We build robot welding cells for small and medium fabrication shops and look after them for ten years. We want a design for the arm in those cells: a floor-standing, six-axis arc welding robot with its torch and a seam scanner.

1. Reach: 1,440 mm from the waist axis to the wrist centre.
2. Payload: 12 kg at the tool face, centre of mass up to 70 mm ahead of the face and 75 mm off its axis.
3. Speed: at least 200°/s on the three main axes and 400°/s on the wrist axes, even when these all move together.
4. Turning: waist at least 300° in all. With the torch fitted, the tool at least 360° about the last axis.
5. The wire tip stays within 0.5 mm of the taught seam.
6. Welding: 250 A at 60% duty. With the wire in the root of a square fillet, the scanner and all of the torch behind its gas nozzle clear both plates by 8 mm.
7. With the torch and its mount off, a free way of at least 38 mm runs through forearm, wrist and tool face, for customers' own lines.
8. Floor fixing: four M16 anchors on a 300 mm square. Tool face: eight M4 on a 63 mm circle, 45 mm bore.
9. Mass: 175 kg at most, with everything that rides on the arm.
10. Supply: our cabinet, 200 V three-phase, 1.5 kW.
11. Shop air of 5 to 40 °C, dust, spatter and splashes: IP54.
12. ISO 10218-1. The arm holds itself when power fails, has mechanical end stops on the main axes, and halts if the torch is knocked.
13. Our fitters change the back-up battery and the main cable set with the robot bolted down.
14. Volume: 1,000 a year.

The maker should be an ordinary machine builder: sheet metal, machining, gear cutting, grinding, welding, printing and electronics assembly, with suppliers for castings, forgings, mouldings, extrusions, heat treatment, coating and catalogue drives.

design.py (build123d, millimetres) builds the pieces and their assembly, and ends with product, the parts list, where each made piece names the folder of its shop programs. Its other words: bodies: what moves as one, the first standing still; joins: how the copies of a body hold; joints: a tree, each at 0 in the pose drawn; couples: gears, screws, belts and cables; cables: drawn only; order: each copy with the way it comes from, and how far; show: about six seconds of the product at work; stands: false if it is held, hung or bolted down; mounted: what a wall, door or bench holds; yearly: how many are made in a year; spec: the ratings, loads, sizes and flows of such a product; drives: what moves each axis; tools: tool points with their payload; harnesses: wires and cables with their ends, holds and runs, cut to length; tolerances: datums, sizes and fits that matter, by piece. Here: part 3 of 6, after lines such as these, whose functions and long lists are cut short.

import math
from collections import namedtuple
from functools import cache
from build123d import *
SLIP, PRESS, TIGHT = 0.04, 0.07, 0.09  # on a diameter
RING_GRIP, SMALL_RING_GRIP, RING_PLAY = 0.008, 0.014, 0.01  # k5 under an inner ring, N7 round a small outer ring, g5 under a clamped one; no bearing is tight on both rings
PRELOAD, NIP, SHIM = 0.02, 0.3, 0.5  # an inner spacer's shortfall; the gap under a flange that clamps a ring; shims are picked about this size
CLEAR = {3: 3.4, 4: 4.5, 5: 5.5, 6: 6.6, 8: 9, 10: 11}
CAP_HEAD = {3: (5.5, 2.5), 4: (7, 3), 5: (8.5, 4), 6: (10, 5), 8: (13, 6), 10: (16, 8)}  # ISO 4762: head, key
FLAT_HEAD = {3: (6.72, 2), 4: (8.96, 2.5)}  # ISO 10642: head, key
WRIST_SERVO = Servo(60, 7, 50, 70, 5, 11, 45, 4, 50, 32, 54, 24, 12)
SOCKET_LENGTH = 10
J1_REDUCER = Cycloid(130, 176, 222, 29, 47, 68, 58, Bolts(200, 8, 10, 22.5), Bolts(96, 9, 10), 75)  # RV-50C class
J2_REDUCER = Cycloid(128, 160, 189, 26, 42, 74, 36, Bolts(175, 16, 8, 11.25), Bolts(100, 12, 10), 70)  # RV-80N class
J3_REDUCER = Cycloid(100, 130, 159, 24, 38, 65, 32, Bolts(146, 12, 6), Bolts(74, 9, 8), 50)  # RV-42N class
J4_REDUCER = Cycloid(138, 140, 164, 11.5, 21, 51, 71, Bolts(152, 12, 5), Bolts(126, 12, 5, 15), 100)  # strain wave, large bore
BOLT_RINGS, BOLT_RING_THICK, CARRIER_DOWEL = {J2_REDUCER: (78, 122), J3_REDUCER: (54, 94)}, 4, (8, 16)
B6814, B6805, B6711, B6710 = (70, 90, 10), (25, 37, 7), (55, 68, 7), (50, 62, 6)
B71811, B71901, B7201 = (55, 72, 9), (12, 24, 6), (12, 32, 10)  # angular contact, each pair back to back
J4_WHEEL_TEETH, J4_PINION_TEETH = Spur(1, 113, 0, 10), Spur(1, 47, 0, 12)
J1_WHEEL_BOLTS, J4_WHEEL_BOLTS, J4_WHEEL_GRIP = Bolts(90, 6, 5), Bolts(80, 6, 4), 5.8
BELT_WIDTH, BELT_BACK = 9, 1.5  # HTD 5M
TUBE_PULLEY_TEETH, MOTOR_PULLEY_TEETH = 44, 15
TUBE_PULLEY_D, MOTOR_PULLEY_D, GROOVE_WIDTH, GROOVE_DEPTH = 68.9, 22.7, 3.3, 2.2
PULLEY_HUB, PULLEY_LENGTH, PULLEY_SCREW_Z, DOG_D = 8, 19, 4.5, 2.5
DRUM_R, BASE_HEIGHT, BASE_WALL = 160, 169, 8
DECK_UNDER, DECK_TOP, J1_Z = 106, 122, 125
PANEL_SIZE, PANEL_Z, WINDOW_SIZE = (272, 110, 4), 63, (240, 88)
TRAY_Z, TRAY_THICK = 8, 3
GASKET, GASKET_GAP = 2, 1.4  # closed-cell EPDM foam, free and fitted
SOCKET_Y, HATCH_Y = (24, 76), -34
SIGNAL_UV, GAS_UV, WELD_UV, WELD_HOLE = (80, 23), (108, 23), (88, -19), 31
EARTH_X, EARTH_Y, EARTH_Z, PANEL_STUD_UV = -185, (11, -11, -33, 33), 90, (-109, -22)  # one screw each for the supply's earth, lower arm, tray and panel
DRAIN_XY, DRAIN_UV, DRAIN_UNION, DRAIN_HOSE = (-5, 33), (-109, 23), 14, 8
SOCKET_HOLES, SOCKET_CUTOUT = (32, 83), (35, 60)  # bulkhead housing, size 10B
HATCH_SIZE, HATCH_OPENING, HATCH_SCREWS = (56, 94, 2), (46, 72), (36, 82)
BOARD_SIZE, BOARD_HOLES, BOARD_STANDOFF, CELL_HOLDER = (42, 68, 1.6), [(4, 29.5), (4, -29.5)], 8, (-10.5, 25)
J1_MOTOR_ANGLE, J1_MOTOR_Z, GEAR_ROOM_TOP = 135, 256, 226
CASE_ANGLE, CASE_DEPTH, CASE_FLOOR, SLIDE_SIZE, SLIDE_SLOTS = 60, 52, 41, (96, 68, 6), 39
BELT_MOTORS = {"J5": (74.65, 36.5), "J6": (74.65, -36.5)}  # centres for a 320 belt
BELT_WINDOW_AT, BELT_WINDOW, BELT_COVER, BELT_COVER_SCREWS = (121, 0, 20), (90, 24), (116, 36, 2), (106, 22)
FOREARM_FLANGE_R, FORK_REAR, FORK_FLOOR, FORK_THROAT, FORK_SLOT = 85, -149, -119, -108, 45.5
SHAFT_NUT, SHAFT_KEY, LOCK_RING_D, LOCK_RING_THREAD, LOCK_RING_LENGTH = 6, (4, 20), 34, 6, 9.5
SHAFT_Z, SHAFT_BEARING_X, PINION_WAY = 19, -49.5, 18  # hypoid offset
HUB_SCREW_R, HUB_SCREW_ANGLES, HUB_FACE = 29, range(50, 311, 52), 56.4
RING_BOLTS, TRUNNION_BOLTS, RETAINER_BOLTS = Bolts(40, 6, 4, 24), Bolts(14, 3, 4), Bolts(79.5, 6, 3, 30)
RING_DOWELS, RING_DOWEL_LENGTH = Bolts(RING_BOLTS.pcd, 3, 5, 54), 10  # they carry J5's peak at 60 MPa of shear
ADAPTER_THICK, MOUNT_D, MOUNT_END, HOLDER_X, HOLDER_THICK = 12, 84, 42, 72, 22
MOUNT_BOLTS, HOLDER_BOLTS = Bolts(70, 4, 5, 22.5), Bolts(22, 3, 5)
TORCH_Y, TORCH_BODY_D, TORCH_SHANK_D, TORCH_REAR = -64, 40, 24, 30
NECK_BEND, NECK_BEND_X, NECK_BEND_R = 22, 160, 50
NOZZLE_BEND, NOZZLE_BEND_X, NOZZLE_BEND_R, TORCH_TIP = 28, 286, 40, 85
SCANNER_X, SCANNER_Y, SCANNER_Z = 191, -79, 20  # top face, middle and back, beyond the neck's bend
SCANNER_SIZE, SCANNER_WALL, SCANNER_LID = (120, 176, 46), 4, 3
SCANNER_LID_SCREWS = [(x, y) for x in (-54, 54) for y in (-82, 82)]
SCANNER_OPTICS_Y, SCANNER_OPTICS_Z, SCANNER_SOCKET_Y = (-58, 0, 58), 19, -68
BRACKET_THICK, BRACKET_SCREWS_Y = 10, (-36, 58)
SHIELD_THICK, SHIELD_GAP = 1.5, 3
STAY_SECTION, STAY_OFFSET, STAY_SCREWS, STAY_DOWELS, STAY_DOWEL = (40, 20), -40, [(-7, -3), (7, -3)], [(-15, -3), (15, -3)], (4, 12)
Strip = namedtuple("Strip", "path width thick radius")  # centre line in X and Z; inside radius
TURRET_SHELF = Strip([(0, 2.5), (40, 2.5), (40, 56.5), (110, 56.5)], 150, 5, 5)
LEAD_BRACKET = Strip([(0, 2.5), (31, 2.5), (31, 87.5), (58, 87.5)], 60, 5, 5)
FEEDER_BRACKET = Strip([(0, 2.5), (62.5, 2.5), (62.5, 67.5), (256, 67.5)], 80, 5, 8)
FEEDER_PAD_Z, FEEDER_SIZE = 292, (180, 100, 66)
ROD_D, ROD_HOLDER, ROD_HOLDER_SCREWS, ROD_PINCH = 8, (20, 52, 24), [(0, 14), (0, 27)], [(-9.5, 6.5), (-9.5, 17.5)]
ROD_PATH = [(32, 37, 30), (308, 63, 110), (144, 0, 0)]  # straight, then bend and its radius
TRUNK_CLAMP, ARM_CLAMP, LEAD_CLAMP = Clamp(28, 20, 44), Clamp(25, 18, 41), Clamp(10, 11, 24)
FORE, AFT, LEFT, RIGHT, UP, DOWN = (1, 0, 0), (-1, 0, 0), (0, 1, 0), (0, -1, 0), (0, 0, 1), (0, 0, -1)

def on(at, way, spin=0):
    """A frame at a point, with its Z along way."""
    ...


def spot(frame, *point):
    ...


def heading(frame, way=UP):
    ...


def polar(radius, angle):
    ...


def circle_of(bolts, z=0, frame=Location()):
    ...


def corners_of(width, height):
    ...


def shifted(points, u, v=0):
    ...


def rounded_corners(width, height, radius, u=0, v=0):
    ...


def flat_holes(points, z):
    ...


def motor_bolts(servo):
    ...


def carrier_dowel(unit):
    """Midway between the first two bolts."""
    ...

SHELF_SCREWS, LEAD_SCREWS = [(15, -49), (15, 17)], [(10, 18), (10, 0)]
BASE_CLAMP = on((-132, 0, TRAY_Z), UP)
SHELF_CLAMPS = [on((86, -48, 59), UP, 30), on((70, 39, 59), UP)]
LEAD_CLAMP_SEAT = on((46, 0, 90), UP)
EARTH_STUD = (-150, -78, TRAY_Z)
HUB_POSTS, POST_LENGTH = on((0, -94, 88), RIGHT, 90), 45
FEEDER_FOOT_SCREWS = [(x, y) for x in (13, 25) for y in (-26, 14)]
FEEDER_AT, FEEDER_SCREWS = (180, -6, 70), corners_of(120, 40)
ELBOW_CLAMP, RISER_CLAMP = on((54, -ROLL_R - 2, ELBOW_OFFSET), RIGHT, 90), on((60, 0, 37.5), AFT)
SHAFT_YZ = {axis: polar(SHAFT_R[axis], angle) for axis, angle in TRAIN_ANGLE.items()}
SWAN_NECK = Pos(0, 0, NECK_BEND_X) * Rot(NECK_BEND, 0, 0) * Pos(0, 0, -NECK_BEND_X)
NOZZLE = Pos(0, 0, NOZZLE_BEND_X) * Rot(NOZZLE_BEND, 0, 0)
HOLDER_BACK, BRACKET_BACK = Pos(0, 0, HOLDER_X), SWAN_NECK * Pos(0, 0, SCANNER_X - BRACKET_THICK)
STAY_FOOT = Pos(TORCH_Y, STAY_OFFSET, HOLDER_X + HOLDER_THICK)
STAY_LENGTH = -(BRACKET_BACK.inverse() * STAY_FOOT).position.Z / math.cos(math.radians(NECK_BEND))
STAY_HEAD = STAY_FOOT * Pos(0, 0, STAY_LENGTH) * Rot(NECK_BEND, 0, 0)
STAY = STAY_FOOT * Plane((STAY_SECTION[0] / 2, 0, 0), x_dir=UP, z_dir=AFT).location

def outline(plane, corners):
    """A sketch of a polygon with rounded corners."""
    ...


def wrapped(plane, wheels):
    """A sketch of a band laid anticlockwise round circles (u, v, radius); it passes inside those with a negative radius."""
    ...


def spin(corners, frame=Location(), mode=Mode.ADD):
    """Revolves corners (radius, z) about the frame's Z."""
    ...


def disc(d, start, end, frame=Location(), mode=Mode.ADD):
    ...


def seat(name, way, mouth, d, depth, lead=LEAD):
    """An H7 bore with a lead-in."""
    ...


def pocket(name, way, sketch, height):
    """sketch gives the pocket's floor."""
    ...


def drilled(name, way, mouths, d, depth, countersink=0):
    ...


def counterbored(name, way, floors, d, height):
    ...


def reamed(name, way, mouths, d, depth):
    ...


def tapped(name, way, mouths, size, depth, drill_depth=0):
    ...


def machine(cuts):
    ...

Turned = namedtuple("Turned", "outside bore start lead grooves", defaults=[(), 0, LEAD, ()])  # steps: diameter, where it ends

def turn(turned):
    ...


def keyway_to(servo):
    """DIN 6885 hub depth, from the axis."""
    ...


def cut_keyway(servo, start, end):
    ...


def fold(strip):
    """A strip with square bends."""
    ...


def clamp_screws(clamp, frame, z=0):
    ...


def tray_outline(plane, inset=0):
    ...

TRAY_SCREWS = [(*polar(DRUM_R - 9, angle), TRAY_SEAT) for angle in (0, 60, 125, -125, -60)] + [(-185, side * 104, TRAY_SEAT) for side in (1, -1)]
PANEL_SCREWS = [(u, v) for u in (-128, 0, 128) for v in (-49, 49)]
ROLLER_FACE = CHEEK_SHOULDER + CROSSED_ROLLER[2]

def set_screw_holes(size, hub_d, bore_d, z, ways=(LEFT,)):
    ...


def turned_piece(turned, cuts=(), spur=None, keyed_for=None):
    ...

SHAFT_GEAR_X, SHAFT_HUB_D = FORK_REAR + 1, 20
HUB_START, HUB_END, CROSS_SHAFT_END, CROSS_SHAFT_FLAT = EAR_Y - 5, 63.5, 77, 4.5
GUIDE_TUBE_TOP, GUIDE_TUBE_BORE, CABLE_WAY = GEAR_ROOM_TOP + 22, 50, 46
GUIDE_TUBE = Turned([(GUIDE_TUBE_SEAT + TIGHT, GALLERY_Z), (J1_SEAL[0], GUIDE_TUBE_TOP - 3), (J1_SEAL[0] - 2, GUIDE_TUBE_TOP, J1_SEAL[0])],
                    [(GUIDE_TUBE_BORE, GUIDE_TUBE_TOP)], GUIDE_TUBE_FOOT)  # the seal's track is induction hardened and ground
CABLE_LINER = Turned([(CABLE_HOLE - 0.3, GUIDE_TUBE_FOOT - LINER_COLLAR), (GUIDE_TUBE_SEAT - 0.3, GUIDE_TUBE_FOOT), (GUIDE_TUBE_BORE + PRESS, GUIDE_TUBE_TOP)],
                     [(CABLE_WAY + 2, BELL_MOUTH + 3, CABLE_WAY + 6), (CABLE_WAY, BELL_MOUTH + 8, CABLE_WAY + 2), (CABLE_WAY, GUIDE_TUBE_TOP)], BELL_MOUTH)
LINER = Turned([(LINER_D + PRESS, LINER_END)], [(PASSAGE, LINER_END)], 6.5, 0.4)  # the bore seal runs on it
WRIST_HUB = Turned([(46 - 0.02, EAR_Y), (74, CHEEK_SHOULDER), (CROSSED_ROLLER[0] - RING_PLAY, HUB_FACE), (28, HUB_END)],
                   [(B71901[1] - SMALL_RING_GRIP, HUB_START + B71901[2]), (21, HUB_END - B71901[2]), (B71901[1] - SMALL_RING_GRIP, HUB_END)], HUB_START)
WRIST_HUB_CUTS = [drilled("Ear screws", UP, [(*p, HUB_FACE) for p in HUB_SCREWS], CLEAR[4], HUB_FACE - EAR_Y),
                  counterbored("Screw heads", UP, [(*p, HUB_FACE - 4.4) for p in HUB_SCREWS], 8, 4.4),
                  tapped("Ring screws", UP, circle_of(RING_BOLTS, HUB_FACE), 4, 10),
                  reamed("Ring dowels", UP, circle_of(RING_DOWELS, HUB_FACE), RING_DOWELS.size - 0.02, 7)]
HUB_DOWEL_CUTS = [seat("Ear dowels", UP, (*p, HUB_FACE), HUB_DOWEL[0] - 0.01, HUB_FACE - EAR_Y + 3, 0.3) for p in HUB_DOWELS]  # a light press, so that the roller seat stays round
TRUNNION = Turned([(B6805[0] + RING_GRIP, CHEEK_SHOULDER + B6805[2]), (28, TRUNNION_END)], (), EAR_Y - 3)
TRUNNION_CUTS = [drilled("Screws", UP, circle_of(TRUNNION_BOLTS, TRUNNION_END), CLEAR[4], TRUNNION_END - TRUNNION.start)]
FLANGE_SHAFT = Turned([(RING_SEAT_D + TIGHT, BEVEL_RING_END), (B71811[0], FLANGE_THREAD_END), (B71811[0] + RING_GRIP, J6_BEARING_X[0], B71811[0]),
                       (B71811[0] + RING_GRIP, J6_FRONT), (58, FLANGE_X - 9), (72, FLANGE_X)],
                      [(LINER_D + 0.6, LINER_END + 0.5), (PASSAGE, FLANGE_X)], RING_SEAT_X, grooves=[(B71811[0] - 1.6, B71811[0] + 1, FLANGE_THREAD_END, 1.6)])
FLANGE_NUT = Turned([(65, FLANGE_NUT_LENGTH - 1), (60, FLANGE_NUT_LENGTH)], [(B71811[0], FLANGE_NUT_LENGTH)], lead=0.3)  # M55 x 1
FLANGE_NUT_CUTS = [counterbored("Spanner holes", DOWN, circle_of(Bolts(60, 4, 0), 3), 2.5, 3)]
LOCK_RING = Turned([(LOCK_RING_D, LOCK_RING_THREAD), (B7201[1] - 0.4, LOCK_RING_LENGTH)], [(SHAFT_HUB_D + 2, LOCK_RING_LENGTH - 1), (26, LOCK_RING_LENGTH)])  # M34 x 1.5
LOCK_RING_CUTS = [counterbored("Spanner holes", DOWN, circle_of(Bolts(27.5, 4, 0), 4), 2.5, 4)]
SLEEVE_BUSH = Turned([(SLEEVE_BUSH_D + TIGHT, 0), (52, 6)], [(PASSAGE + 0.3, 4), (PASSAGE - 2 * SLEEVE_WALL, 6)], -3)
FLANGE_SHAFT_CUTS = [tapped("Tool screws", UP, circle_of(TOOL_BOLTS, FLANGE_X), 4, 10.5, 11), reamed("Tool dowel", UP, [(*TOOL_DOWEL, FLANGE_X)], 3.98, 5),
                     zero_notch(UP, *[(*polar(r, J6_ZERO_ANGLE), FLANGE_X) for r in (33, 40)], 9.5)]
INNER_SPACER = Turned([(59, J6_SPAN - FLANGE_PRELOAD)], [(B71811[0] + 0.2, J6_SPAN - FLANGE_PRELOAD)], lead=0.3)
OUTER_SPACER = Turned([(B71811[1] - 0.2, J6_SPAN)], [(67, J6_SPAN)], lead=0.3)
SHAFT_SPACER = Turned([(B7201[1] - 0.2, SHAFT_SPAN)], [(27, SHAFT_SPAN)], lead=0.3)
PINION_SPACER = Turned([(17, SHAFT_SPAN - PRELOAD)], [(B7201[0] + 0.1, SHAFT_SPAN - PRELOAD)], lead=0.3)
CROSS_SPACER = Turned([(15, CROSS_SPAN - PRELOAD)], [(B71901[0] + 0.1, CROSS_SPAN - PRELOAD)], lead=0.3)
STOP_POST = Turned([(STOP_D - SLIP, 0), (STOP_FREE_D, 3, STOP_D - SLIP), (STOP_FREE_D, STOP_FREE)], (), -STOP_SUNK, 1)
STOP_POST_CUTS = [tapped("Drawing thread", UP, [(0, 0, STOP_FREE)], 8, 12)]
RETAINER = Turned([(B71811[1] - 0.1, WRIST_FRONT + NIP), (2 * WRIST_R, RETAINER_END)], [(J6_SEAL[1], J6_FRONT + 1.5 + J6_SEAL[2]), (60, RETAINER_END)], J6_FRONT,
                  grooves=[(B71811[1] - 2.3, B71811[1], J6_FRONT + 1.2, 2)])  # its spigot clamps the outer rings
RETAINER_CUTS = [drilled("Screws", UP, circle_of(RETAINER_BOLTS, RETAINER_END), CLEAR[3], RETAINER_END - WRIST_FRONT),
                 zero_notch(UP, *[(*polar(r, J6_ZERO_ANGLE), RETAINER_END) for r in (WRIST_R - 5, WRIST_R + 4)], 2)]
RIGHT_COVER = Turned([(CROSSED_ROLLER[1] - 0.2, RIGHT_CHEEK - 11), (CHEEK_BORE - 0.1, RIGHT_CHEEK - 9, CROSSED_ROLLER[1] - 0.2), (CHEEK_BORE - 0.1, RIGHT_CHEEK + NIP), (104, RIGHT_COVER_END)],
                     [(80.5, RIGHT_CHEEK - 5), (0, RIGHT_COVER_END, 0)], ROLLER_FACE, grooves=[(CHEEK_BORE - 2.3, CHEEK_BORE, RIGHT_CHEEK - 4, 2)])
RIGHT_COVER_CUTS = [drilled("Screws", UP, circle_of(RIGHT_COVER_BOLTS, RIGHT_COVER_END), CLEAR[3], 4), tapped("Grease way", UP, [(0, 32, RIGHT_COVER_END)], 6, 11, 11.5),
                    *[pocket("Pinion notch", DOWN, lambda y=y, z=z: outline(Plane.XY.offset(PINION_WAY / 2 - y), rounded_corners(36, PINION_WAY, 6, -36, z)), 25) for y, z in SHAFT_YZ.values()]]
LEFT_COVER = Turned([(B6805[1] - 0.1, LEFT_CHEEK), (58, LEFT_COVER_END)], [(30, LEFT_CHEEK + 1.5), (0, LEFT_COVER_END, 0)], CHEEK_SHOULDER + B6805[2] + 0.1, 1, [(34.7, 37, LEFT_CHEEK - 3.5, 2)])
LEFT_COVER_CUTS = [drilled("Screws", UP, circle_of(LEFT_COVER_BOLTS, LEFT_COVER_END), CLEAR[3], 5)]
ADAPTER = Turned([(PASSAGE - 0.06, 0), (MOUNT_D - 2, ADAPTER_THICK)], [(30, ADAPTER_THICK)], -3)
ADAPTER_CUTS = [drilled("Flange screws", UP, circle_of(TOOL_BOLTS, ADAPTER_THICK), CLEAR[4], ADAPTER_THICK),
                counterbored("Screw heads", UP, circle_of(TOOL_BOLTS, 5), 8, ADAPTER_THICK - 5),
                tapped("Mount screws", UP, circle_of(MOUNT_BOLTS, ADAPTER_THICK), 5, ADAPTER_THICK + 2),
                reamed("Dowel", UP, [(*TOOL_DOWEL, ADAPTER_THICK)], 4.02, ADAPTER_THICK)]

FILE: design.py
def make_guide_tube():
    return turned_piece(GUIDE_TUBE)


def make_cable_liner():
    return turned_piece(CABLE_LINER)


def make_liner():
    return turned_piece(LINER)


def make_wrist_hub():
    return turned_piece(WRIST_HUB, WRIST_HUB_CUTS + HUB_DOWEL_CUTS)


def make_trunnion():
    return turned_piece(TRUNNION, TRUNNION_CUTS)


def make_flange_shaft():
    return turned_piece(FLANGE_SHAFT, FLANGE_SHAFT_CUTS)


def make_inner_spacer():
    return turned_piece(INNER_SPACER)


def make_outer_spacer():
    return turned_piece(OUTER_SPACER)


def make_shaft_spacer():
    return turned_piece(SHAFT_SPACER)


def make_pinion_spacer():
    return turned_piece(PINION_SPACER)


def make_lock_ring():
    return turned_piece(LOCK_RING, LOCK_RING_CUTS)


def make_flange_nut():
    return turned_piece(FLANGE_NUT, FLANGE_NUT_CUTS)


def make_sleeve_bush():
    return turned_piece(SLEEVE_BUSH)


def make_cross_spacer():
    return turned_piece(CROSS_SPACER)


def make_stop_post():
    """Met 1 to 3 degrees beyond the limits of J1, J2 and J3."""
    return turned_piece(STOP_POST, STOP_POST_CUTS)


def make_retainer():
    return turned_piece(RETAINER, RETAINER_CUTS)


def make_right_cover():
    return turned_piece(RIGHT_COVER, RIGHT_COVER_CUTS)


def make_left_cover():
    return turned_piece(LEFT_COVER, LEFT_COVER_CUTS)


def make_adapter():
    return turned_piece(ADAPTER, ADAPTER_CUTS)


# ================================================================ Sheet pieces
def plate(corners, thick, cuts):
    with BuildPart() as part:
        extrude(outline(Plane.XY, corners), thick, UP)
        machine(cuts)
    return part.part


def window(name, corners, thick):
    return pocket(name, UP, lambda: outline(Plane.XY, corners), thick)


SOCKET_SCREWS = [p for y in SOCKET_Y for p in shifted(corners_of(*SOCKET_HOLES), -y)]
SIGNAL_SCREWS = shifted(corners_of(26, 26), *SIGNAL_UV)
PANEL_THICK = PANEL_SIZE[2]
PANEL_CUTS = [
    drilled("Panel screws", UP, flat_holes(PANEL_SCREWS, PANEL_THICK), CLEAR[5], PANEL_THICK),
    *[window("Socket", rounded_corners(*SOCKET_CUTOUT, 2, -y), PANEL_THICK) for y in SOCKET_Y],
    window("Battery opening", rounded_corners(*HATCH_OPENING, 2, -HATCH_Y), PANEL_THICK),
    drilled("Signal socket", UP, [(*SIGNAL_UV, PANEL_THICK)], 24, PANEL_THICK),
    drilled("Gas port", UP, [(*GAS_UV, PANEL_THICK)], 12.5, PANEL_THICK),
    drilled("Grease outlet", UP, [(*DRAIN_UV, PANEL_THICK)], DRAIN_UNION + 0.5, PANEL_THICK),
    drilled("Earth stud", UP, [(*PANEL_STUD_UV, PANEL_THICK)], 5, PANEL_THICK),
    drilled("Welding terminal", UP, [(*WELD_UV, PANEL_THICK)], WELD_HOLE, PANEL_THICK),
    tapped("Socket and hatch screws", UP, flat_holes(SOCKET_SCREWS + shifted(corners_of(*HATCH_SCREWS), -HATCH_Y), PANEL_THICK), 4, PANEL_THICK + 1.5),
    tapped("Signal screws", UP, flat_holes(SIGNAL_SCREWS, PANEL_THICK), 3, PANEL_THICK + 1),
]
HATCH_CUTS = [drilled("Screws", UP, flat_holes(corners_of(*HATCH_SCREWS), HATCH_SIZE[2]), CLEAR[4], HATCH_SIZE[2]),
              drilled("Standoffs", UP, flat_holes(BOARD_HOLES, HATCH_SIZE[2]), 4.2, HATCH_SIZE[2])]
TRAY_CUTS = [drilled("Screws", UP, [(x, y, TRAY_THICK) for x, y, _ in TRAY_SCREWS], CLEAR[4], TRAY_THICK),
             drilled("Earth stud", UP, [(*EARTH_STUD[:2], TRAY_THICK)], 5, TRAY_THICK),
             drilled("Clinch nuts", UP, [(x, y, TRAY_THICK) for x, y, _ in clamp_screws(TRUNK_CLAMP, BASE_CLAMP)], 6.4, TRAY_THICK)]
SLIDE_THICK = SLIDE_SIZE[2]
BELT_COVER_CUTS = [drilled("Screws", UP, flat_holes(corners_of(*BELT_COVER_SCREWS), BELT_COVER[2]), CLEAR[4], BELT_COVER[2])]
SLIDE_CUTS = [drilled("Pilot", UP, [(0, 0, SLIDE_THICK)], WRIST_SERVO.pilot + 0.5, SLIDE_THICK),
              *[window("Tensioning slot", rounded_corners(11, 6, 3, side * SLIDE_SLOTS), SLIDE_THICK) for side in (1, -1)],
              tapped("Motor screws", UP, circle_of(motor_bolts(WRIST_SERVO), SLIDE_THICK), 5, SLIDE_THICK + 2)]
SHELF_CUTS = [drilled("Foot screws", UP, flat_holes(SHELF_SCREWS, TURRET_SHELF.thick), CLEAR[6], TURRET_SHELF.thick),
              tapped("Clamp screws", UP, [at for place in SHELF_CLAMPS for at in clamp_screws(TRUNK_CLAMP if place is SHELF_CLAMPS[0] else ARM_CLAMP, place)], 5, 7)]
LEAD_BRACKET_CUTS = [drilled("Foot screws", UP, flat_holes(LEAD_SCREWS, LEAD_BRACKET.thick), CLEAR[6], LEAD_BRACKET.thick),
                     tapped("Clamp screws", UP, clamp_screws(LEAD_CLAMP, LEAD_CLAMP_SEAT), 5, 7)]
FEEDER_BRACKET_CUTS = [drilled("Foot screws", UP, flat_holes(FEEDER_FOOT_SCREWS, FEEDER_BRACKET.thick), CLEAR[6], FEEDER_BRACKET.thick),
                       drilled("Feeder screws", UP, flat_holes(shifted(FEEDER_SCREWS, *FEEDER_AT[:2]), FEEDER_AT[2]), CLEAR[6], FEEDER_BRACKET.thick),
                       tapped("Clamp screws", AFT, clamp_screws(ARM_CLAMP, RISER_CLAMP), 5, 7)]


def make_panel():
    return plate(rounded_corners(*PANEL_SIZE[:2], 5), PANEL_THICK, PANEL_CUTS)


def make_hatch():
    return plate(rounded_corners(*HATCH_SIZE[:2], 4), HATCH_SIZE[2], HATCH_CUTS)


def make_belt_cover():
    return plate(rounded_corners(*BELT_COVER[:2], 5), BELT_COVER[2], BELT_COVER_CUTS)


def round_plate(d, thick, cuts):
    with BuildPart() as part:
        disc(d, 0, thick)
        machine(cuts)
    return part.part


FLANGE_SHIM_CUTS = [drilled("Bore", UP, [(0, 0, SHIM)], OUTER_SPACER.bore[0][0], SHIM)]
BOLT_RING_CUTS = {unit: [drilled("Bolts", UP, circle_of(unit.carrier_bolts, BOLT_RING_THICK), CLEAR[unit.carrier_bolts.size], BOLT_RING_THICK),
                         drilled("Bore", UP, [(0, 0, BOLT_RING_THICK)], bore, BOLT_RING_THICK)] for unit, (bore, _) in BOLT_RINGS.items()}


def make_flange_shim():
    """Sets the bevel ring's place in its mesh"""
    return round_plate(OUTER_SPACER.outside[0][0], SHIM, FLANGE_SHIM_CUTS)


def bolt_ring(unit):
    """Spreads the load of the carrier bolts' heads over the casting."""
    return round_plate(BOLT_RINGS[unit][1], BOLT_RING_THICK, BOLT_RING_CUTS[unit])


def make_j2_bolt_ring():
    return bolt_ring(J2_REDUCER)


def make_j3_bolt_ring():
    return bolt_ring(J3_REDUCER)


def make_motor_slide():
    return plate(rounded_corners(*SLIDE_SIZE[:2], 12), SLIDE_THICK, SLIDE_CUTS)


def make_tray():
    with BuildPart() as part:
        extrude(tray_outline(Plane.XY, 0.6), TRAY_THICK, UP)
        machine(TRAY_CUTS)
    return part.part

GASKET_CUTS = {
    "Panel": [drilled("Screws", UP, flat_holes(PANEL_SCREWS, GASKET), CLEAR[5], GASKET), window("Opening", rounded_corners(WINDOW_SIZE[0], WINDOW_SIZE[1] - 2, 11), GASKET)],
    "Hatch": [drilled("Screws", UP, flat_holes(corners_of(*HATCH_SCREWS), GASKET), CLEAR[4], GASKET), window("Opening", rounded_corners(HATCH_OPENING[0], HATCH_OPENING[1] - 1, 2), GASKET)],
    "Tray": [drilled("Screws", UP, [(x, y, GASKET) for x, y, _ in TRAY_SCREWS], CLEAR[4], GASKET),
             pocket("Opening", UP, lambda: wrapped(Plane.XY, [(0, 0, DRUM_R - 15), (-123, 108, -12), (-214, 90, 6), (-214, -90, 6), (-123, -108, -12)]), GASKET)],
}


def make_panel_gasket():
    return plate(rounded_corners(*PANEL_SIZE[:2], 5), GASKET, GASKET_CUTS["Panel"])


def make_hatch_gasket():
    return plate(rounded_corners(*HATCH_SIZE[:2], 4), GASKET, GASKET_CUTS["Hatch"])


def make_tray_gasket():
    with BuildPart() as part:
        extrude(tray_outline(Plane.XY, 0.6), GASKET, UP)
        machine(GASKET_CUTS["Tray"])
    return part.part


def bracket(strip, cuts):
    with BuildPart() as part:
        fold(strip)
        machine(cuts)
    return part.part


def make_turret_shelf():
    return bracket(TURRET_SHELF, SHELF_CUTS)


def make_lead_bracket():
    return bracket(LEAD_BRACKET, LEAD_BRACKET_CUTS)


def make_feeder_bracket():
    return bracket(FEEDER_BRACKET, FEEDER_BRACKET_CUTS)


def make_battery_board():
    pegs = shifted([(6, -2.75), (-6, -49.2)], *CELL_HOLDER)  # Keystone 2460
    holes = [drilled(name, UP, flat_holes(points, BOARD_SIZE[2]), d, 2) for name, points, d in (("Screws", BOARD_HOLES, 3.2), ("Cell holder", pegs, 2.6))]
    return plate(corners_of(*BOARD_SIZE[:2]), BOARD_SIZE[2], holes)


# ================================================================ Torch holder and scanner
def make_cable_rod():
    """The springy rod from which the torch cable hangs."""
    with BuildPart() as part:
        with BuildLine(Plane.XZ) as path:
            here, lean = Vector(0, 0), 0
            for straight, bend, radius in ROD_PATH:
                here, start = here + Vector(polar(straight, 90 - lean)), here
                Line(tuple(start)[:2], tuple(here)[:2])
                if bend:
                    centre = here + Vector(polar(radius, -lean))
                    arc = [centre - Vector(polar(radius, -lean - bend * share)) for share in (0, 0.5, 1)]
                    ThreePointArc(*[tuple(point)[:2] for point in arc])
                    here, lean = arc[-1], lean + bend
        with BuildSketch():
            Circle(ROD_D / 2)
        sweep(path=path.line)
    return part.part


def stay_holes(piece, joint, points, z=0):
    """The screws or dowels at one end of the scanner's stay, in a piece's frame."""
    return [spot(piece.inverse() * joint, *p, z) for p in points]


# Holder and bracket lie with Z along the tool, X to the flange's Y
# The slit lies beside the stay's pad, so that pinching the torch does not move the scanner
HOLDER_EAR, HOLDER_PINCH, HOLDER_SLIT_Y, HOLDER_PAD_Y, SLIT = TORCH_Y - 33, TORCH_Y - 26, -12, STAY_OFFSET - STAY_SECTION[1] / 2 - 1, 2
HOLDER_CUTS = [seat("Torch seat", UP, (TORCH_Y, 0, HOLDER_THICK), TORCH_BODY_D, HOLDER_THICK),
               drilled("Stem screws", UP, circle_of(HOLDER_BOLTS, HOLDER_THICK), CLEAR[5], HOLDER_THICK),
               counterbored("Screw heads", UP, circle_of(HOLDER_BOLTS, HOLDER_THICK - 6), 10, 6),
               drilled("Pinch screw", RIGHT, [(HOLDER_PINCH, HOLDER_PAD_Y, HOLDER_THICK / 2)], CLEAR[5], HOLDER_SLIT_Y - HOLDER_PAD_Y - SLIT / 4),
               tapped("Pinch thread", RIGHT, [(HOLDER_PINCH, HOLDER_SLIT_Y + SLIT / 2, HOLDER_THICK / 2)], 5, 11, 12.5),
               window("Slit", rounded_corners(22, SLIT, 0, HOLDER_EAR + 9, HOLDER_SLIT_Y), HOLDER_THICK),
               drilled("Stay screws", UP, stay_holes(HOLDER_BACK, STAY_FOOT, STAY_SCREWS), CLEAR[5], HOLDER_THICK),
               reamed("Stay dowels", UP, stay_holes(HOLDER_BACK, STAY_FOOT, STAY_DOWELS), STAY_DOWEL[0] + 0.01, 7)]


def holder_outline():
    side = TORCH_Y + STAY_SECTION[0] / 2 + 1
    pad = [(HOLDER_EAR + 2, -4, 2), (HOLDER_EAR + 2, HOLDER_PAD_Y + 2, 2), (side - 2, HOLDER_PAD_Y + 2, 2), (side + 10, -29, -10)]
    return wrapped(Plane.XY, [(0, 0, 30), (-32, 28, -10), (TORCH_Y, 0, 25), *pad])


def make_torch_holder():
    with BuildPart() as part:
        extrude(holder_outline(), HOLDER_THICK, UP)
        machine(HOLDER_CUTS)
    return part.part


ROD_HOLDER_CUTS = [reamed("Rod", UP, [(0, 0, ROD_HOLDER[2])], ROD_D + 0.02, ROD_HOLDER[2]),
                   drilled("Foot screws", UP, flat_holes(ROD_HOLDER_SCREWS, ROD_HOLDER[2]), CLEAR[6], ROD_HOLDER[2]),
                   drilled("Pinch screws", FORE, [(ROD_HOLDER[0] / 2, *p) for p in ROD_PINCH], CLEAR[5], ROD_HOLDER[0] / 2),
                   tapped("Pinch threads", AFT, [(-ROD_HOLDER[0] / 2, *p) for p in ROD_PINCH], 5, ROD_HOLDER[0] / 2 + 1),
                   window("Slit", rounded_corners(SLIT, 25, 0, 0, -6), ROD_HOLDER[2])]


def rod_holder_outline():
    return outline(Plane.XY, rounded_corners(*ROD_HOLDER[:2], 2, 0, 8.5))


def make_rod_holder():
    """Pinches the rod's plain shank, so that no thread lies where the rod bends most"""
    with BuildPart() as part:
        extrude(rod_holder_outline(), ROD_HOLDER[2], UP)
        machine(ROD_HOLDER_CUTS)
    return part.part


STAY_CUTS = [cut for joint, way in ((STAY_FOOT, AFT), (STAY_HEAD, heading(STAY.inverse() * STAY_HEAD))) for cut in (
    tapped("Screws", way, stay_holes(STAY, joint, STAY_SCREWS), 5, 14), *[seat("Dowels", way, at, STAY_DOWEL[0] - 0.02, 8, 0.3) for at in stay_holes(STAY, joint, STAY_DOWELS)])]


def scanner_stay_outline():
    half = STAY_SECTION[1] / 2
    mitre = half * math.tan(math.radians(NECK_BEND))
    return outline(Plane.XY, [(0, -half, 1), (STAY_LENGTH - mitre, -half, 1), (STAY_LENGTH + mitre, half, 1), (0, half, 1)])


def make_scanner_stay():
    """Carries the scanner from the torch holder, dowelled at both ends, so that nothing hangs on the hot neck"""
    with BuildPart() as part:
        extrude(scanner_stay_outline(), STAY_SECTION[0], UP)
        machine(STAY_CUTS)
    return part.part


BRACKET_WEB, NECK_ROOM = 30, SCANNER_Z - 3
BRACKET_SCREWS = [(SCANNER_Y + y, SCANNER_Z + z) for y in BRACKET_SCREWS_Y for z in (14, 34)]
SCANNER_BRACKET_CUTS = [drilled("Case screws", UP, flat_holes(BRACKET_SCREWS, BRACKET_THICK), CLEAR[4], BRACKET_THICK),
                        drilled("Stay screws", UP, stay_holes(BRACKET_BACK, STAY_HEAD, STAY_SCREWS, BRACKET_THICK), CLEAR[5], BRACKET_THICK),
                        reamed("Stay dowels", UP, stay_holes(BRACKET_BACK, STAY_HEAD, STAY_DOWELS, BRACKET_THICK), STAY_DOWEL[0] + 0.01, BRACKET_THICK + 0.5)]


def scanner_bracket_outline():
    near, far, front = SCANNER_Y - 52, SCANNER_Y + SCANNER_SIZE[1] / 2, SCANNER_Z + SCANNER_SIZE[2] + SCANNER_LID
    # A hook reaches round the neck to the stay; the neck is changed through its open side
    throat, tip, toe = TORCH_Y - NECK_ROOM, TORCH_Y + STAY_SECTION[0] / 2 + 1, -NECK_ROOM - BRACKET_WEB
    hook = [(throat - BRACKET_WEB, NECK_ROOM, 8), (throat - BRACKET_WEB, toe, 20), (tip, toe, 3), (tip, -NECK_ROOM, 3), (throat, -NECK_ROOM, 14), (throat, NECK_ROOM, 14)]
    return outline(Plane.XY, [(near, front, 4), (near, NECK_ROOM, 4), *hook, (far, NECK_ROOM, 4), (far, front, 4)])


def make_scanner_bracket():
    with BuildPart() as part:
        extrude(scanner_bracket_outline(), BRACKET_THICK, UP)
        machine(SCANNER_BRACKET_CUTS)
    return part.part


SCANNER_TOP, SCANNER_SIDE, SCANNER_DEEP = SCANNER_SIZE[0] / 2, SCANNER_SIZE[1] / 2, SCANNER_SIZE[2]
OPTIC_SCREWS = [(x, y) for y in SCANNER_OPTICS_Y for x in (6, 24)]
PROCESSOR_AT, PROCESSOR_SCREWS = (-38, 12), [(0, -40), (0, 40)]
SCANNER_KNOB = (-32, -SCANNER_SIDE, 26)
SHIELD_SCREWS, THUMB_SCREW = corners_of(100, 164), on((SCANNER_TOP, 6, 39), FORE)


def scanner_room():
    x, y = SCANNER_TOP - SCANNER_WALL - 2, SCANNER_SIDE - SCANNER_WALL
    corner = [(x, y - 14, 8), (x - 14, y, 8)]  # leaves a post for each lid screw
    half = corner + [(-u, v, r) for u, v, r in corner[::-1]]
    return outline(Plane.XY.offset(SCANNER_WALL), half + [(-u, -v, r) for u, v, r in half])


SCANNER_CASE_CUTS = [pocket("Room", UP, scanner_room, SCANNER_DEEP - SCANNER_WALL),
                     tapped("Lid screws", UP, flat_holes(SCANNER_LID_SCREWS, SCANNER_DEEP), 3, 9),
                     drilled("Module screws", DOWN, flat_holes(OPTIC_SCREWS + shifted(PROCESSOR_SCREWS, *PROCESSOR_AT), 0), CLEAR[3], SCANNER_WALL, FLAT_HEAD[3][0] + 0.1),
                     drilled("Apertures", FORE, [(SCANNER_TOP, y, SCANNER_OPTICS_Z) for y in SCANNER_OPTICS_Y], 22, 7),
                     tapped("Bracket screws", AFT, [(-SCANNER_TOP, y - SCANNER_Y, z - SCANNER_Z) for y, z in BRACKET_SCREWS], 4, 8),
                     tapped("Socket", AFT, [(-SCANNER_TOP, SCANNER_SOCKET_Y, 24)], 12, 10),
                     tapped("Target ball", RIGHT, [SCANNER_KNOB], 4, 6),
                     tapped("Thumb screw", FORE, [spot(THUMB_SCREW)], 3, 7.5),
                     tapped("Shield screws", DOWN, flat_holes(SHIELD_SCREWS, 0), 3, 9)]


def scanner_outline():
    return outline(Plane.XY, rounded_corners(*SCANNER_SIZE[:2], 5))


def make_scanner_case():
    with BuildPart() as part:
        extrude(scanner_outline(), SCANNER_DEEP, UP)
        machine(SCANNER_CASE_CUTS)
    return part.part


SHIELD_MIDDLE = SHIELD_GAP + SHIELD_THICK / 2
HEAT_SHIELD = Strip([(4 - SCANNER_TOP, -SHIELD_MIDDLE), (SCANNER_TOP + SHIELD_MIDDLE, -SHIELD_MIDDLE), (SCANNER_TOP + SHIELD_MIDDLE, SCANNER_DEEP - 1)], SCANNER_SIZE[1], SHIELD_THICK, 2)
HEAT_SHIELD_CUTS = [drilled("Screws", UP, flat_holes(SHIELD_SCREWS, -SHIELD_GAP), CLEAR[3], SHIELD_THICK),
                    drilled("Apertures", AFT, [(SCANNER_TOP + SHIELD_GAP, y, SCANNER_OPTICS_Z) for y in SCANNER_OPTICS_Y], 20, SHIELD_THICK),
                    drilled("Thumb screw", AFT, [spot(THUMB_SCREW, 0, 0, SHIELD_GAP)], CLEAR[3], SHIELD_THICK)]


def make_heat_shield():
    """Bright sheet on an air gap, between the scanner and both nozzle and arc; the window cannot fall past it"""
    return bracket(HEAT_SHIELD, HEAT_SHIELD_CUTS)


SCANNER_LID_CUTS = [drilled("Screws", UP, flat_holes(SCANNER_LID_SCREWS, SCANNER_LID), CLEAR[3], SCANNER_LID, FLAT_HEAD[3][0] + 0.1)]


def make_scanner_lid():
    return plate(rounded_corners(*SCANNER_SIZE[:2], 5), SCANNER_LID, SCANNER_LID_CUTS)


# ================================================================ Bought parts
def hexagon(across, start, end, mode=Mode.ADD):
    extrude(outline(Plane.XY.offset(start), [polar(across / math.sqrt(3), 60 * k) for k in range(6)]), end - start, UP, mode=mode)


@cache
def make_screw(standard, size, length):
    tip = [(0, -length), (size / 2 - size / 10, -length), (size / 2, size / 10 - length)]
    with BuildPart() as part:
        if standard == "ISO4762":
            head, key = CAP_HEAD[size]
            spin(tip + [(size / 2, 0), (head / 2, 0), (head / 2, 0.9 * size), (0.45 * head, size), (0, size)])
            hexagon(key, 0.45 * size, size, Mode.SUBTRACT)
        elif standard == "ISO10642":
            head, key = FLAT_HEAD[size]
            spin(tip + [(size / 2, (size - head) / 2), (head / 2, 0), (0, 0)])
            hexagon(key, -0.44 * size, 0, Mode.SUBTRACT)
        else:
            dog = [(0, -length), (DOG_D / 2 - 0.02, -length), (DOG_D / 2 - 0.02, size / 2 - length), (size / 2, size / 2 - length)]
            spin((dog if standard == "ISO4028" else tip) + [(size / 2, 0), (0, 0)])
            hexagon(size / 2, -size / 2, 0, Mode.SUBTRACT)
    return part.part


@cache
def make_ring(bore, outside, width):
    with BuildPart() as part:
        turn(Turned([(outside, width)], [(bore, width)] * bool(bore), lead=0.2))
    return part.part


def make_inner_ring(bearing):
    bore, outside, width = bearing
    return make_ring(bore, bore + 0.32 * (outside - bore), width)


@cache
def make_outer_ring(bearing):
    """With the rolling elements and shields."""
    bore, outside, width = bearing
    race, rim = (bore + 0.32 * (outside - bore)) / 2 + 0.03, (outside - 0.32 * (outside - bore)) / 2
    with BuildPart() as part:
        spin([(race, 0.3), (rim, 0.3), (rim, 0), (outside / 2, 0, 0.3), (outside / 2, width, 0.3), (rim, width), (rim, width - 0.3), (race, width - 0.3)])
    return part.part


def make_lip_seal(seal):
    r, outer, width = seal[0] / 2, seal[1] / 2, seal[2]
    with BuildPart() as part:
        spin([(outer, 0), (outer, width), (r + 0.8, width), (r, 1), (r + 1.2, 0.5), (r + 1.8, width - 1.2), (outer - 1.2, width - 1.2), (outer - 1.2, 0)])
    return part.part


def make_o_ring(bore, cord):
    with BuildPart() as part:
        Torus((bore + cord) / 2, cord / 2)
    return part.part


def make_x_ring(bore, cord):
    r, lobe = (bore + cord) / 2, cord / 5
    corners = [(r + u, v, lobe) for u, v in corners_of(cord - 2 * lobe, cord - 2 * lobe)]
    hollows = [(r + u, v, -cord / 4) for u, v in (polar(0.66 * cord, angle) for angle in (-90, 0, 90, 180))]
    with BuildPart() as part:
        revolve(wrapped(Plane.XZ, [wheel for pair in zip(corners, hollows) for wheel in pair]), Axis.Z)
    return part.part


def servo_section(servo, z, inset=0):
    """A square whose corners are cut back to clear the flange screws."""
    half = servo.flange / 2 - inset
    side = (servo.pcd / 2 - CAP_HEAD[servo.screw][0] / 2 - 1.5 - inset) * math.sqrt(2) - half
    return outline(Plane.XY.offset(z), [(*tuple(Vector(half, v).rotate(Axis.Z, 90 * k))[:2], 4) for k in range(4) for v in (-side, side)])


def servo_sockets(servo):
    """The mouths of the power and encoder sockets, which both face the rear."""
    return [(0, servo.flange / 2 + servo.socket * 0.75, -servo.stator - servo.brake - SOCKET_LENGTH), (0, 0, -servo.stator - servo.brake - servo.encoder - SOCKET_LENGTH)]


@cache
def make_stator(servo):
    with BuildPart() as part:
        extrude(outline(Plane.XY, rounded_corners(servo.flange, servo.flange, servo.flange / 8)), servo.plate, DOWN)
        extrude(servo_section(servo, -servo.plate, 0.5), servo.stator - servo.plate, DOWN)
        disc(servo.pilot - SLIP, 0, 3)
        with Locations((0, 0, -(servo.stator + servo.plate) / 2)), PolarLocations(servo.flange / 2, 4), GridLocations(1, servo.flange / 11, 1, 4):
            Box(servo.flange / 20, servo.flange / 28, servo.stator - servo.plate - 8, mode=Mode.SUBTRACT)
        disc(servo.shaft + 0.1, -servo.stator, 3, mode=Mode.SUBTRACT)
        disc(servo.flange / 2 + 1, 8 - servo.stator, -servo.plate, mode=Mode.SUBTRACT)
        machine([drilled("Flange", UP, circle_of(motor_bolts(servo)), CLEAR[servo.screw], servo.plate)])
    return part.part


@cache
def make_rotor(servo):
    with BuildPart() as part:
        disc(servo.shaft - 0.02, -servo.stator - servo.brake - 8, servo.shaft_length)
        disc(servo.flange / 2, 8.1 - servo.stator, -servo.plate - 0.1)
        with Locations((0, 0, servo.shaft_length - 1)):
            Box(keyway_to(servo) - 0.3, servo.key, servo.shaft_length - 8, align=(Align.MIN, Align.CENTER, Align.MAX))
    return part.part


@cache
def make_brake(servo):
    _, y, z = servo_sockets(servo)[0]
    with BuildPart() as part:
        extrude(servo_section(servo, -servo.stator), servo.brake, DOWN)
        box = rounded_corners(servo.socket * 1.7, servo.socket * 2, 3, 0, y - servo.socket * 0.25)
        extrude(outline(Plane.XY.offset(-servo.stator), box), servo.brake, DOWN)
        disc(servo.socket, z, z + SOCKET_LENGTH, Pos(0, y))
        disc(servo.shaft + 0.2, 0, -servo.stator - servo.brake, mode=Mode.SUBTRACT)
    return part.part


@cache
def make_encoder(servo):
    front = -servo.stator - servo.brake
    back = front - servo.encoder
    with BuildPart() as part:
        spin([(0, front - 9), (servo.shaft / 2 + 0.5, front - 9), (servo.shaft / 2 + 0.5, front), (servo.encoder_d / 2, front),
              (servo.encoder_d / 2 - 1, back, 5), (6, back), (6, back - SOCKET_LENGTH), (0, back - SOCKET_LENGTH)])
    return part.part


O_RING_CORD, O_RING_SEAT = 2, 7  # behind a reducer's flange


def carrier_profile(unit, play):
    r, middle = (unit.pilot - 32) / 2 + play, unit.length / 2
    face = [(unit.carrier / 2 - SLIP / 2, 0), (unit.carrier / 2 - SLIP / 2, unit.flange_from - 0.5 if unit is J4_REDUCER else 2.5)]
    return face * (not play) + [(r, face[1][1]), (r, middle - 6 - play), (r + 6, middle - 6 - play), (r + 6, middle + 6 + play), (r, middle + 6 + play), (r, unit.length - 2 + 40 * play)]


def make_reducer_case(unit):
    with BuildPart() as part:
        start = unit.flange_from if unit is J4_REDUCER else 3
        steps = [(unit.pilot - SLIP, unit.flange_from), (unit.flange, unit.flange_to), (unit.pilot - SLIP, unit.length)]
        groove = (unit.pilot - 1.6 * O_RING_CORD, unit.pilot, unit.flange_to + O_RING_SEAT - 1.35, 2.7)
        turn(Turned(steps[unit is J4_REDUCER:], (), start, grooves=[groove]))
        room = carrier_profile(unit, 0.05)
        spin([(0, room[0][1]), *room, (0, unit.length)], mode=Mode.SUBTRACT)
        machine([drilled("Flange", UP, circle_of(unit.case_bolts, unit.flange_to), CLEAR[unit.case_bolts.size], unit.flange_to - unit.flange_from)])
    return part.part


def carrier_thread(unit):
    return 2 * unit.carrier_bolts.size + (unit is J3_REDUCER)


def make_reducer_carrier(unit):
    with BuildPart() as part:
        spin([(unit.bore / 2, 0), *dict.fromkeys(carrier_profile(unit, 0)), (unit.bore / 2, unit.length - 2)])
        if unit is J1_REDUCER:
            disc(B6814[0] + 0.1, 50 - 0.1, unit.length, mode=Mode.SUBTRACT)
        elif unit is J4_REDUCER:
            disc(86.1, 29.9, 42.1, mode=Mode.SUBTRACT)
        with Locations(circle_of(unit.carrier_bolts)):
            Cylinder(unit.carrier_bolts.size / 2, 2 * carrier_thread(unit), mode=Mode.SUBTRACT)
        if unit in BOLT_RINGS:
            disc(CARRIER_DOWEL[0] + 0.02, 0, CARRIER_DOWEL[1] / 2 + 1, Pos(carrier_dowel(unit)), Mode.SUBTRACT)
    return part.part


J1_WHEEL_Z, J4_WHEEL_Z = 77, 59  # from the reducers' output faces


def make_centre_gear():
    with BuildPart() as part:
        top = GEAR_ROOM_TOP - J1_Z
        turn(Turned([(B6814[0], J1_WHEEL_Z - 7), (102, J1_WHEEL_Z), (75 - 0.02, top), (B6814[0] + RING_GRIP, top + B6814[2])], [(J1_REDUCER.bore, top + B6814[2])], 50))
        machine([drilled("Wheel screws", UP, circle_of(J1_WHEEL_BOLTS, J1_WHEEL_Z), 5, 7)])
    return part.part


def make_wave_generator():
    with BuildPart() as part:
        end = J4_WHEEL_Z + J4_WHEEL_TEETH.end
        turn(Turned([(70, 30), (86, 42), (70, J4_WHEEL_Z - 7), (90, J4_WHEEL_Z), (68 - 0.02, end)], [(60, end)], 3))
        machine([drilled("Wheel screws", UP, circle_of(J4_WHEEL_BOLTS, J4_WHEEL_Z), 4, 7)])
    return part.part


INPUT_SCREW_Z = 12


def make_input_gear(servo, unit, reach):
    """From the motor's face to the reducer's first stage."""
    with BuildPart() as part:
        turn(Turned([(unit.bore - 2, servo.shaft_length + 6), (18, reach - 16), (unit.bore - 2, reach - 3)], (), 5))
        disc(servo.shaft, 0, servo.shaft_length, mode=Mode.SUBTRACT)
        cut_keyway(servo, 0, servo.shaft_length)
        machine(set_screw_holes(5, unit.bore - 2, servo.shaft, INPUT_SCREW_Z))
    return part.part


PINION_HEAD_R, PINION_HEAD_X, PINION_NECK, HYPOID_BAND = 5.5, (-34, -20.5), 15, (28, 38.5)
J5_RING_WEB, J6_RING_END = HUB_FACE + 3.6, CROSS_SHAFT_END + 5


def make_j5_hypoid_ring():
    with BuildPart() as part:
        crown, (toe, heel) = -SHAFT_YZ["J5"][0] - PINION_HEAD_R, HYPOID_BAND
        spin([(14.02, HUB_FACE), (34.9, HUB_FACE), (34.9, ROLLER_FACE), (37, ROLLER_FACE), (heel, ROLLER_FACE + 1), (heel, crown), (toe, crown), (toe - 1, J5_RING_WEB), (14.02, J5_RING_WEB)])
        machine([drilled("Screws", UP, circle_of(RING_BOLTS, J5_RING_WEB), CLEAR[4], 4, FLAT_HEAD[4][0]), drilled("Dowels", UP, circle_of(RING_DOWELS, J5_RING_WEB), RING_DOWELS.size, 4)])
    return part.part


def make_j6_hypoid_ring():
    with BuildPart() as part:
        crown, (toe, heel) = -SHAFT_YZ["J6"][0] + PINION_HEAD_R, HYPOID_BAND
        spin([(0, HUB_END), (7.3, HUB_END), (7.3, HUB_END + 1), (11, HUB_END + 1), (11, crown + 2), (toe - 1, crown + 2), (toe, crown), (heel, crown), (heel, J6_RING_END), (0, J6_RING_END)])
        disc(B71901[0] + 0.02, HUB_END, CROSS_SHAFT_END + 0.3, mode=Mode.SUBTRACT)
        with Locations((0, 0, HUB_END + 1.5)), PolarLocations(CROSS_SHAFT_FLAT + 0.01, 2):
            Box(2, 9, 11, align=(Align.MIN, Align.CENTER, Align.MIN))
        machine([drilled("Screw", UP, [(0, 0, J6_RING_END)], CLEAR[4], 6, FLAT_HEAD[4][0])])
    return part.part


KEY_SEAT = Plane((B7201[0] / 2 - 2.5, 0, SHAFT_GEAR_X + 17), x_dir=UP, z_dir=FORE).location


@cache
def make_shaft_key():
    with BuildPart() as part:
        with BuildSketch():
            SlotOverall(SHAFT_KEY[1], SHAFT_KEY[0])
        extrude(amount=SHAFT_KEY[0])
    return part.part


@cache
def make_hypoid_pinion():
    """Lies along the fork."""
    key = KEY_SEAT * make_shaft_key()
    with BuildPart() as part:
        turn(Turned([(B7201[0] - 0.02, SHAFT_BEARING_X - B7201[2]), (B7201[0] + RING_GRIP, SHAFT_BEARING_X), (PINION_WAY - 1.5, SHAFT_BEARING_X + 4), (PINION_NECK, PINION_HEAD_X[0] - 4),
                     (2 * PINION_HEAD_R, PINION_HEAD_X[0], PINION_NECK), (2 * PINION_HEAD_R, PINION_HEAD_X[1])], (), FORK_REAR - SHAFT_NUT, 0.3))
        add(key, mode=Mode.SUBTRACT)
    return part.part


def make_motor_pulley():
    """Flanged on the motor's side only, so that it slides into its belt; the tube pulley's hub guides the other edge."""
    with BuildPart() as part:
        turn(Turned([(21, -6.5), (27, -5.5), (MOTOR_PULLEY_D, 5.5)], [(WRIST_SERVO.shaft, 5.5)], -14.5, 0.2))
        with PolarLocations(MOTOR_PULLEY_D / 2 - GROOVE_DEPTH + GROOVE_WIDTH / 2, MOTOR_PULLEY_TEETH):
            Cylinder(GROOVE_WIDTH / 2, 11, mode=Mode.SUBTRACT)
        cut_keyway(WRIST_SERVO, -15, 7)
        machine(set_screw_holes(4, 21, WRIST_SERVO.shaft, -10.5))
    return part.part


def make_belt():
    span = math.hypot(*BELT_MOTORS["J5"])
    with BuildPart() as part:
        for grow, mode in ((BELT_BACK, Mode.ADD), (0.02, Mode.SUBTRACT)):
            extrude(wrapped(Plane.XY, [(0, 0, TUBE_PULLEY_D / 2 + grow), (span, 0, MOTOR_PULLEY_D / 2 + grow)]), BELT_WIDTH / 2, both=True, mode=mode)
    return part.part


def make_cable_bush():
    """Opens to go round the laid harness. Its soft lip sheds splashes and lets the greased sleeve turn"""
    r, lip = CABLE_WAY / 2 + 2, TRUNK_CLAMP.bore / 2 + 1.5
    with BuildPart() as part:
        spin([(r, -12), (30, -12), (30, 0), (33, 0), (33, 3, 2), (r, 3), (lip, 6, 0.5), (lip, 4.5, 0.5), (r, 1)])
    return part.part


def make_clinch_nut():
    with BuildPart() as part:
        spin([(2.5, -0.9), (3.2, -0.9), (3.2, 0), (4.35, 0), (4.35, 2), (2.5, 2)])
    return part.part


def make_clamp_post():
    with BuildPart() as part:
        hexagon(10, 0, POST_LENGTH)
        disc(5, -10, 0)
        disc(5, POST_LENGTH - 12, POST_LENGTH, mode=Mode.SUBTRACT)
    return part.part


@cache
def make_nipple():
    with BuildPart() as part:
        spin([(0, -5.5), (3, -5.5), (3, 3), (2.2, 5), (3.2, 7.5, 2), (1.8, 10), (0, 10)])
        hexagon(7, 0, 3)
    return part.part


@cache
def make_plug(d, wall):
    """Its barbed fingers catch behind the wall."""
    r = d / 2
    with BuildPart() as part:
        spin([(0, 0), (r - 1.2, 0), (r - 1.2, -wall - 3), (r - 0.4, -wall - 3), (r + 0.5, -wall - 0.5), (r + 0.5, -wall), (r, -wall), (r, 0), (r + 2.5, 0), (r + 2.5, 1.5, 1), (0, 1.5)])
        with Locations((0, 0, -2)), PolarLocations(r, 6):
            Box(6, 2, wall + 2, align=(Align.CENTER, Align.CENTER, Align.MAX), mode=Mode.SUBTRACT)
    return part.part


CLAMP_FOOT = 7


@cache
def make_clamp(clamp):
    """A hinged support whose bore lies along X."""
    with BuildPart() as part:
        extrude(outline(Plane.XY, rounded_corners(14, clamp.span + 9, 4)), CLAMP_FOOT, UP)
        r = clamp.bore / 2 + 2.5
        extrude(outline(Plane.YZ, [(-r, 1), (r, 1), (r, clamp.height + r, r), (-r, clamp.height + r, r)]), 6, both=True)
        disc(clamp.bore, -8, 8, on((0, 0, clamp.height), FORE), Mode.SUBTRACT)
        machine([drilled("Screws", UP, clamp_screws(clamp, Location(), CLAMP_FOOT), CLEAR[5], CLAMP_FOOT)])
    return part.part


@cache
def make_socket():
    """Bulkhead housing, size 10B, with its latch."""
    with BuildPart() as part:
        extrude(outline(Plane.XY, rounded_corners(43, 93, 5)), 5, UP)
        extrude(outline(Plane.XY, rounded_corners(42, 73, 5)), 29, UP)
        extrude(outline(Plane.XY.offset(15), rounded_corners(49, 44, 3)), 18, UP)
        extrude(outline(Plane.XY.offset(29), rounded_corners(44, 73, 3)), 5, UP, mode=Mode.SUBTRACT)
        extrude(outline(Plane.XY, rounded_corners(34, 58, 2)), 29, UP, mode=Mode.SUBTRACT)
        machine([drilled("Screws", UP, flat_holes(corners_of(*SOCKET_HOLES), 5), CLEAR[4], 5)])
    return part.part


INSERT_BACK, WELD_TERMINAL_BACK = -14, -30


@cache
def make_insert():
    with BuildPart() as part:
        extrude(outline(Plane.XY.offset(INSERT_BACK), rounded_corners(34, 58, 2)), 36, UP)
        with Locations((0, 0, 22)), GridLocations(4.8, 7, 6, 7):
            Box(1.6, 1.6, 10)
    return part.part


def make_signal_socket():
    with BuildPart() as part:
        extrude(outline(Plane.XY, rounded_corners(34, 34, 4)), 3, UP)
        turn(Turned([(23, 3), (27, 20)], [(0, 10, 0), (22, 20)], INSERT_BACK))
        machine([drilled("Flange", UP, flat_holes(corners_of(26, 26), 3), CLEAR[3], 3)])
    return part.part


def make_union(size, bore):
    with BuildPart() as part:
        disc(size, -16, 16)
        hexagon(17, 0, 6)
        disc(bore, -16, 16, mode=Mode.SUBTRACT)
    return part.part


def make_drain_plug():
    return turned_piece(Turned([(DRAIN_HOSE, 16), (DRAIN_HOSE + 3, 28)]))


DRAIN_OUTLET = (18, 0, 18)


def make_drain_elbow():
    reach, _, drop = DRAIN_OUTLET
    with BuildPart() as part:
        disc(6, -5, 0)
        hexagon(9, 0, 4)
        disc(9, 4, drop + 3)
        disc(13, -6, reach, on((0, 0, drop), FORE))
        disc(4, -5, drop, mode=Mode.SUBTRACT)
        disc(6, -3, reach, on((0, 0, drop), FORE), Mode.SUBTRACT)
    return part.part


def make_welding_terminal():
    """Panel socket to IEC 60974-12, size 35-70, in its insulating bush."""
    return turned_piece(Turned([(18, -18), (30, 0), (38, 16)], [(0, -14, 0), (13, 16)], WELD_TERMINAL_BACK))


def make_nut(size, across, height):
    with BuildPart() as part:
        hexagon(across, 0, height)
        disc(size, 0, height, mode=Mode.SUBTRACT)
    return part.part


FEEDER_OUTLET = (FEEDER_SIZE[0] / 2, 0, 40)
FEEDER_SOCKET, FEEDER_GAS = [(-FEEDER_SIZE[0] / 2 - SOCKET_LENGTH, 30, z) for z in (44, 18)]
FEEDER_SIGNALS, FEEDER_TERMINAL = [(-72, FEEDER_SIZE[1] / 2 + SOCKET_LENGTH, z) for z in (48, 20)]
SLEEVE_LENGTH = 166


def make_feeder():
    """With the torch cable's Euro plug and its sleeve on the front, and the inlets on the back and the left, away from the lower arm."""
    length, width, height = FEEDER_SIZE
    with BuildPart() as part:
        Box(length, width, height, align=(Align.CENTER, Align.CENTER, Align.MIN))
        fillet(part.edges().filter_by(Axis.X), 8)
        with Locations((0, width / 2, height / 2)), GridLocations(60, 1, 2, 1), Locations([(0, 0, z) for z in (-14, 0, 14)]):
            Box(44, 4, 5, mode=Mode.SUBTRACT)
        spin([(0, 0), (24, 0), (24, 34, 2), (19, 34), (19, 70), (26, 70, 2), (26, 84, 2), (16, 86), (11, SLEEVE_LENGTH), (0, SLEEVE_LENGTH)], on(FEEDER_OUTLET, FORE))
        spin([(0, 0), (9, 0), (9, 6), (6, 12), (0, 12)], on((-length / 2, *FEEDER_OUTLET[1:]), AFT))
        for mouth, d, way in ((FEEDER_SOCKET, 12, FORE), (FEEDER_GAS, 12, FORE), (FEEDER_SIGNALS, 12, RIGHT), (FEEDER_TERMINAL, 20, RIGHT)):
            disc(d, 0, SOCKET_LENGTH, on(mouth, way))
        machine([drilled("Feet", DOWN, flat_holes(FEEDER_SCREWS, 0), 6, 10)])
    return part.part


SHOCK_SOCKET = on((0, -MOUNT_D / 2 - 6, 22), RIGHT)


def make_collision_mount():
    """Its normally closed switch opens as soon as the torch is pushed aside."""
    with BuildPart() as part:
        disc(8, -8, 0, SHOCK_SOCKET)
        spin([(0, ADAPTER_THICK - 3), (14.97, ADAPTER_THICK - 3), (14.97, ADAPTER_THICK), (MOUNT_D / 2, ADAPTER_THICK, 1), (MOUNT_D / 2, MOUNT_END - 8, 2),
              (29, MOUNT_END - 8), (24, MOUNT_END + 2), (16, MOUNT_END + 4), (16, HOLDER_X), (0, HOLDER_X)])
        machine([drilled("Screws", UP, circle_of(MOUNT_BOLTS, MOUNT_END), CLEAR[5], MOUNT_END), counterbored("Heads", UP, circle_of(MOUNT_BOLTS, ADAPTER_THICK + 15), 9.5, 20),
                 drilled("Stem", UP, circle_of(HOLDER_BOLTS, HOLDER_X), 5, 12)])
    return part.part


def make_torch_body():
    with BuildPart() as part:
        collar = HOLDER_X + HOLDER_THICK
        spin([(0, TORCH_REAR), (10, TORCH_REAR), (13, HOLDER_X - 10), (TORCH_BODY_D / 2, HOLDER_X - 8), (TORCH_BODY_D / 2, collar), (27, collar, 1), (27, collar + 18, 4), (20, collar + 20),
              (20, collar + 30), (23, collar + 30, 1), (23, collar + 48, 4), (0, collar + 50)])
        for r, z in ((27, collar + 10), (23, collar + 40)):  # finger flutes of the two nuts
            with Locations((0, 0, z)), PolarLocations(r + 3, 8):
                Cylinder(5, 20, mode=Mode.SUBTRACT)
        with BuildLine() as bend:
            FilletPolyline((0, 0, collar + 48), (0, 0, NECK_BEND_X), spot(SWAN_NECK, 0, 0, SCANNER_X + 4), radius=NECK_BEND_R)
        with BuildSketch(Plane.XY.offset(collar + 48)):
            Circle(TORCH_SHANK_D / 2)
        sweep(path=bend.line)
    return part.part


def make_torch_neck():
    with BuildPart() as part:
        with BuildLine() as bend:
            FilletPolyline((0, 0, SCANNER_X + 4), spot(NOZZLE), spot(NOZZLE, 0, 0, 12), radius=NOZZLE_BEND_R)
        with BuildSketch(Plane.XY.offset(SCANNER_X + 4)):
            Circle(8)
        sweep(path=bend.line)
        spin([(0, 12), (8, 12), (10.5, 14), (10.5, TORCH_TIP - 38), (7, TORCH_TIP - 16), (4, TORCH_TIP - 16), (3, TORCH_TIP - 12), (0.6, TORCH_TIP - 10), (0.6, TORCH_TIP), (0, TORCH_TIP)], NOZZLE)
    return part.part
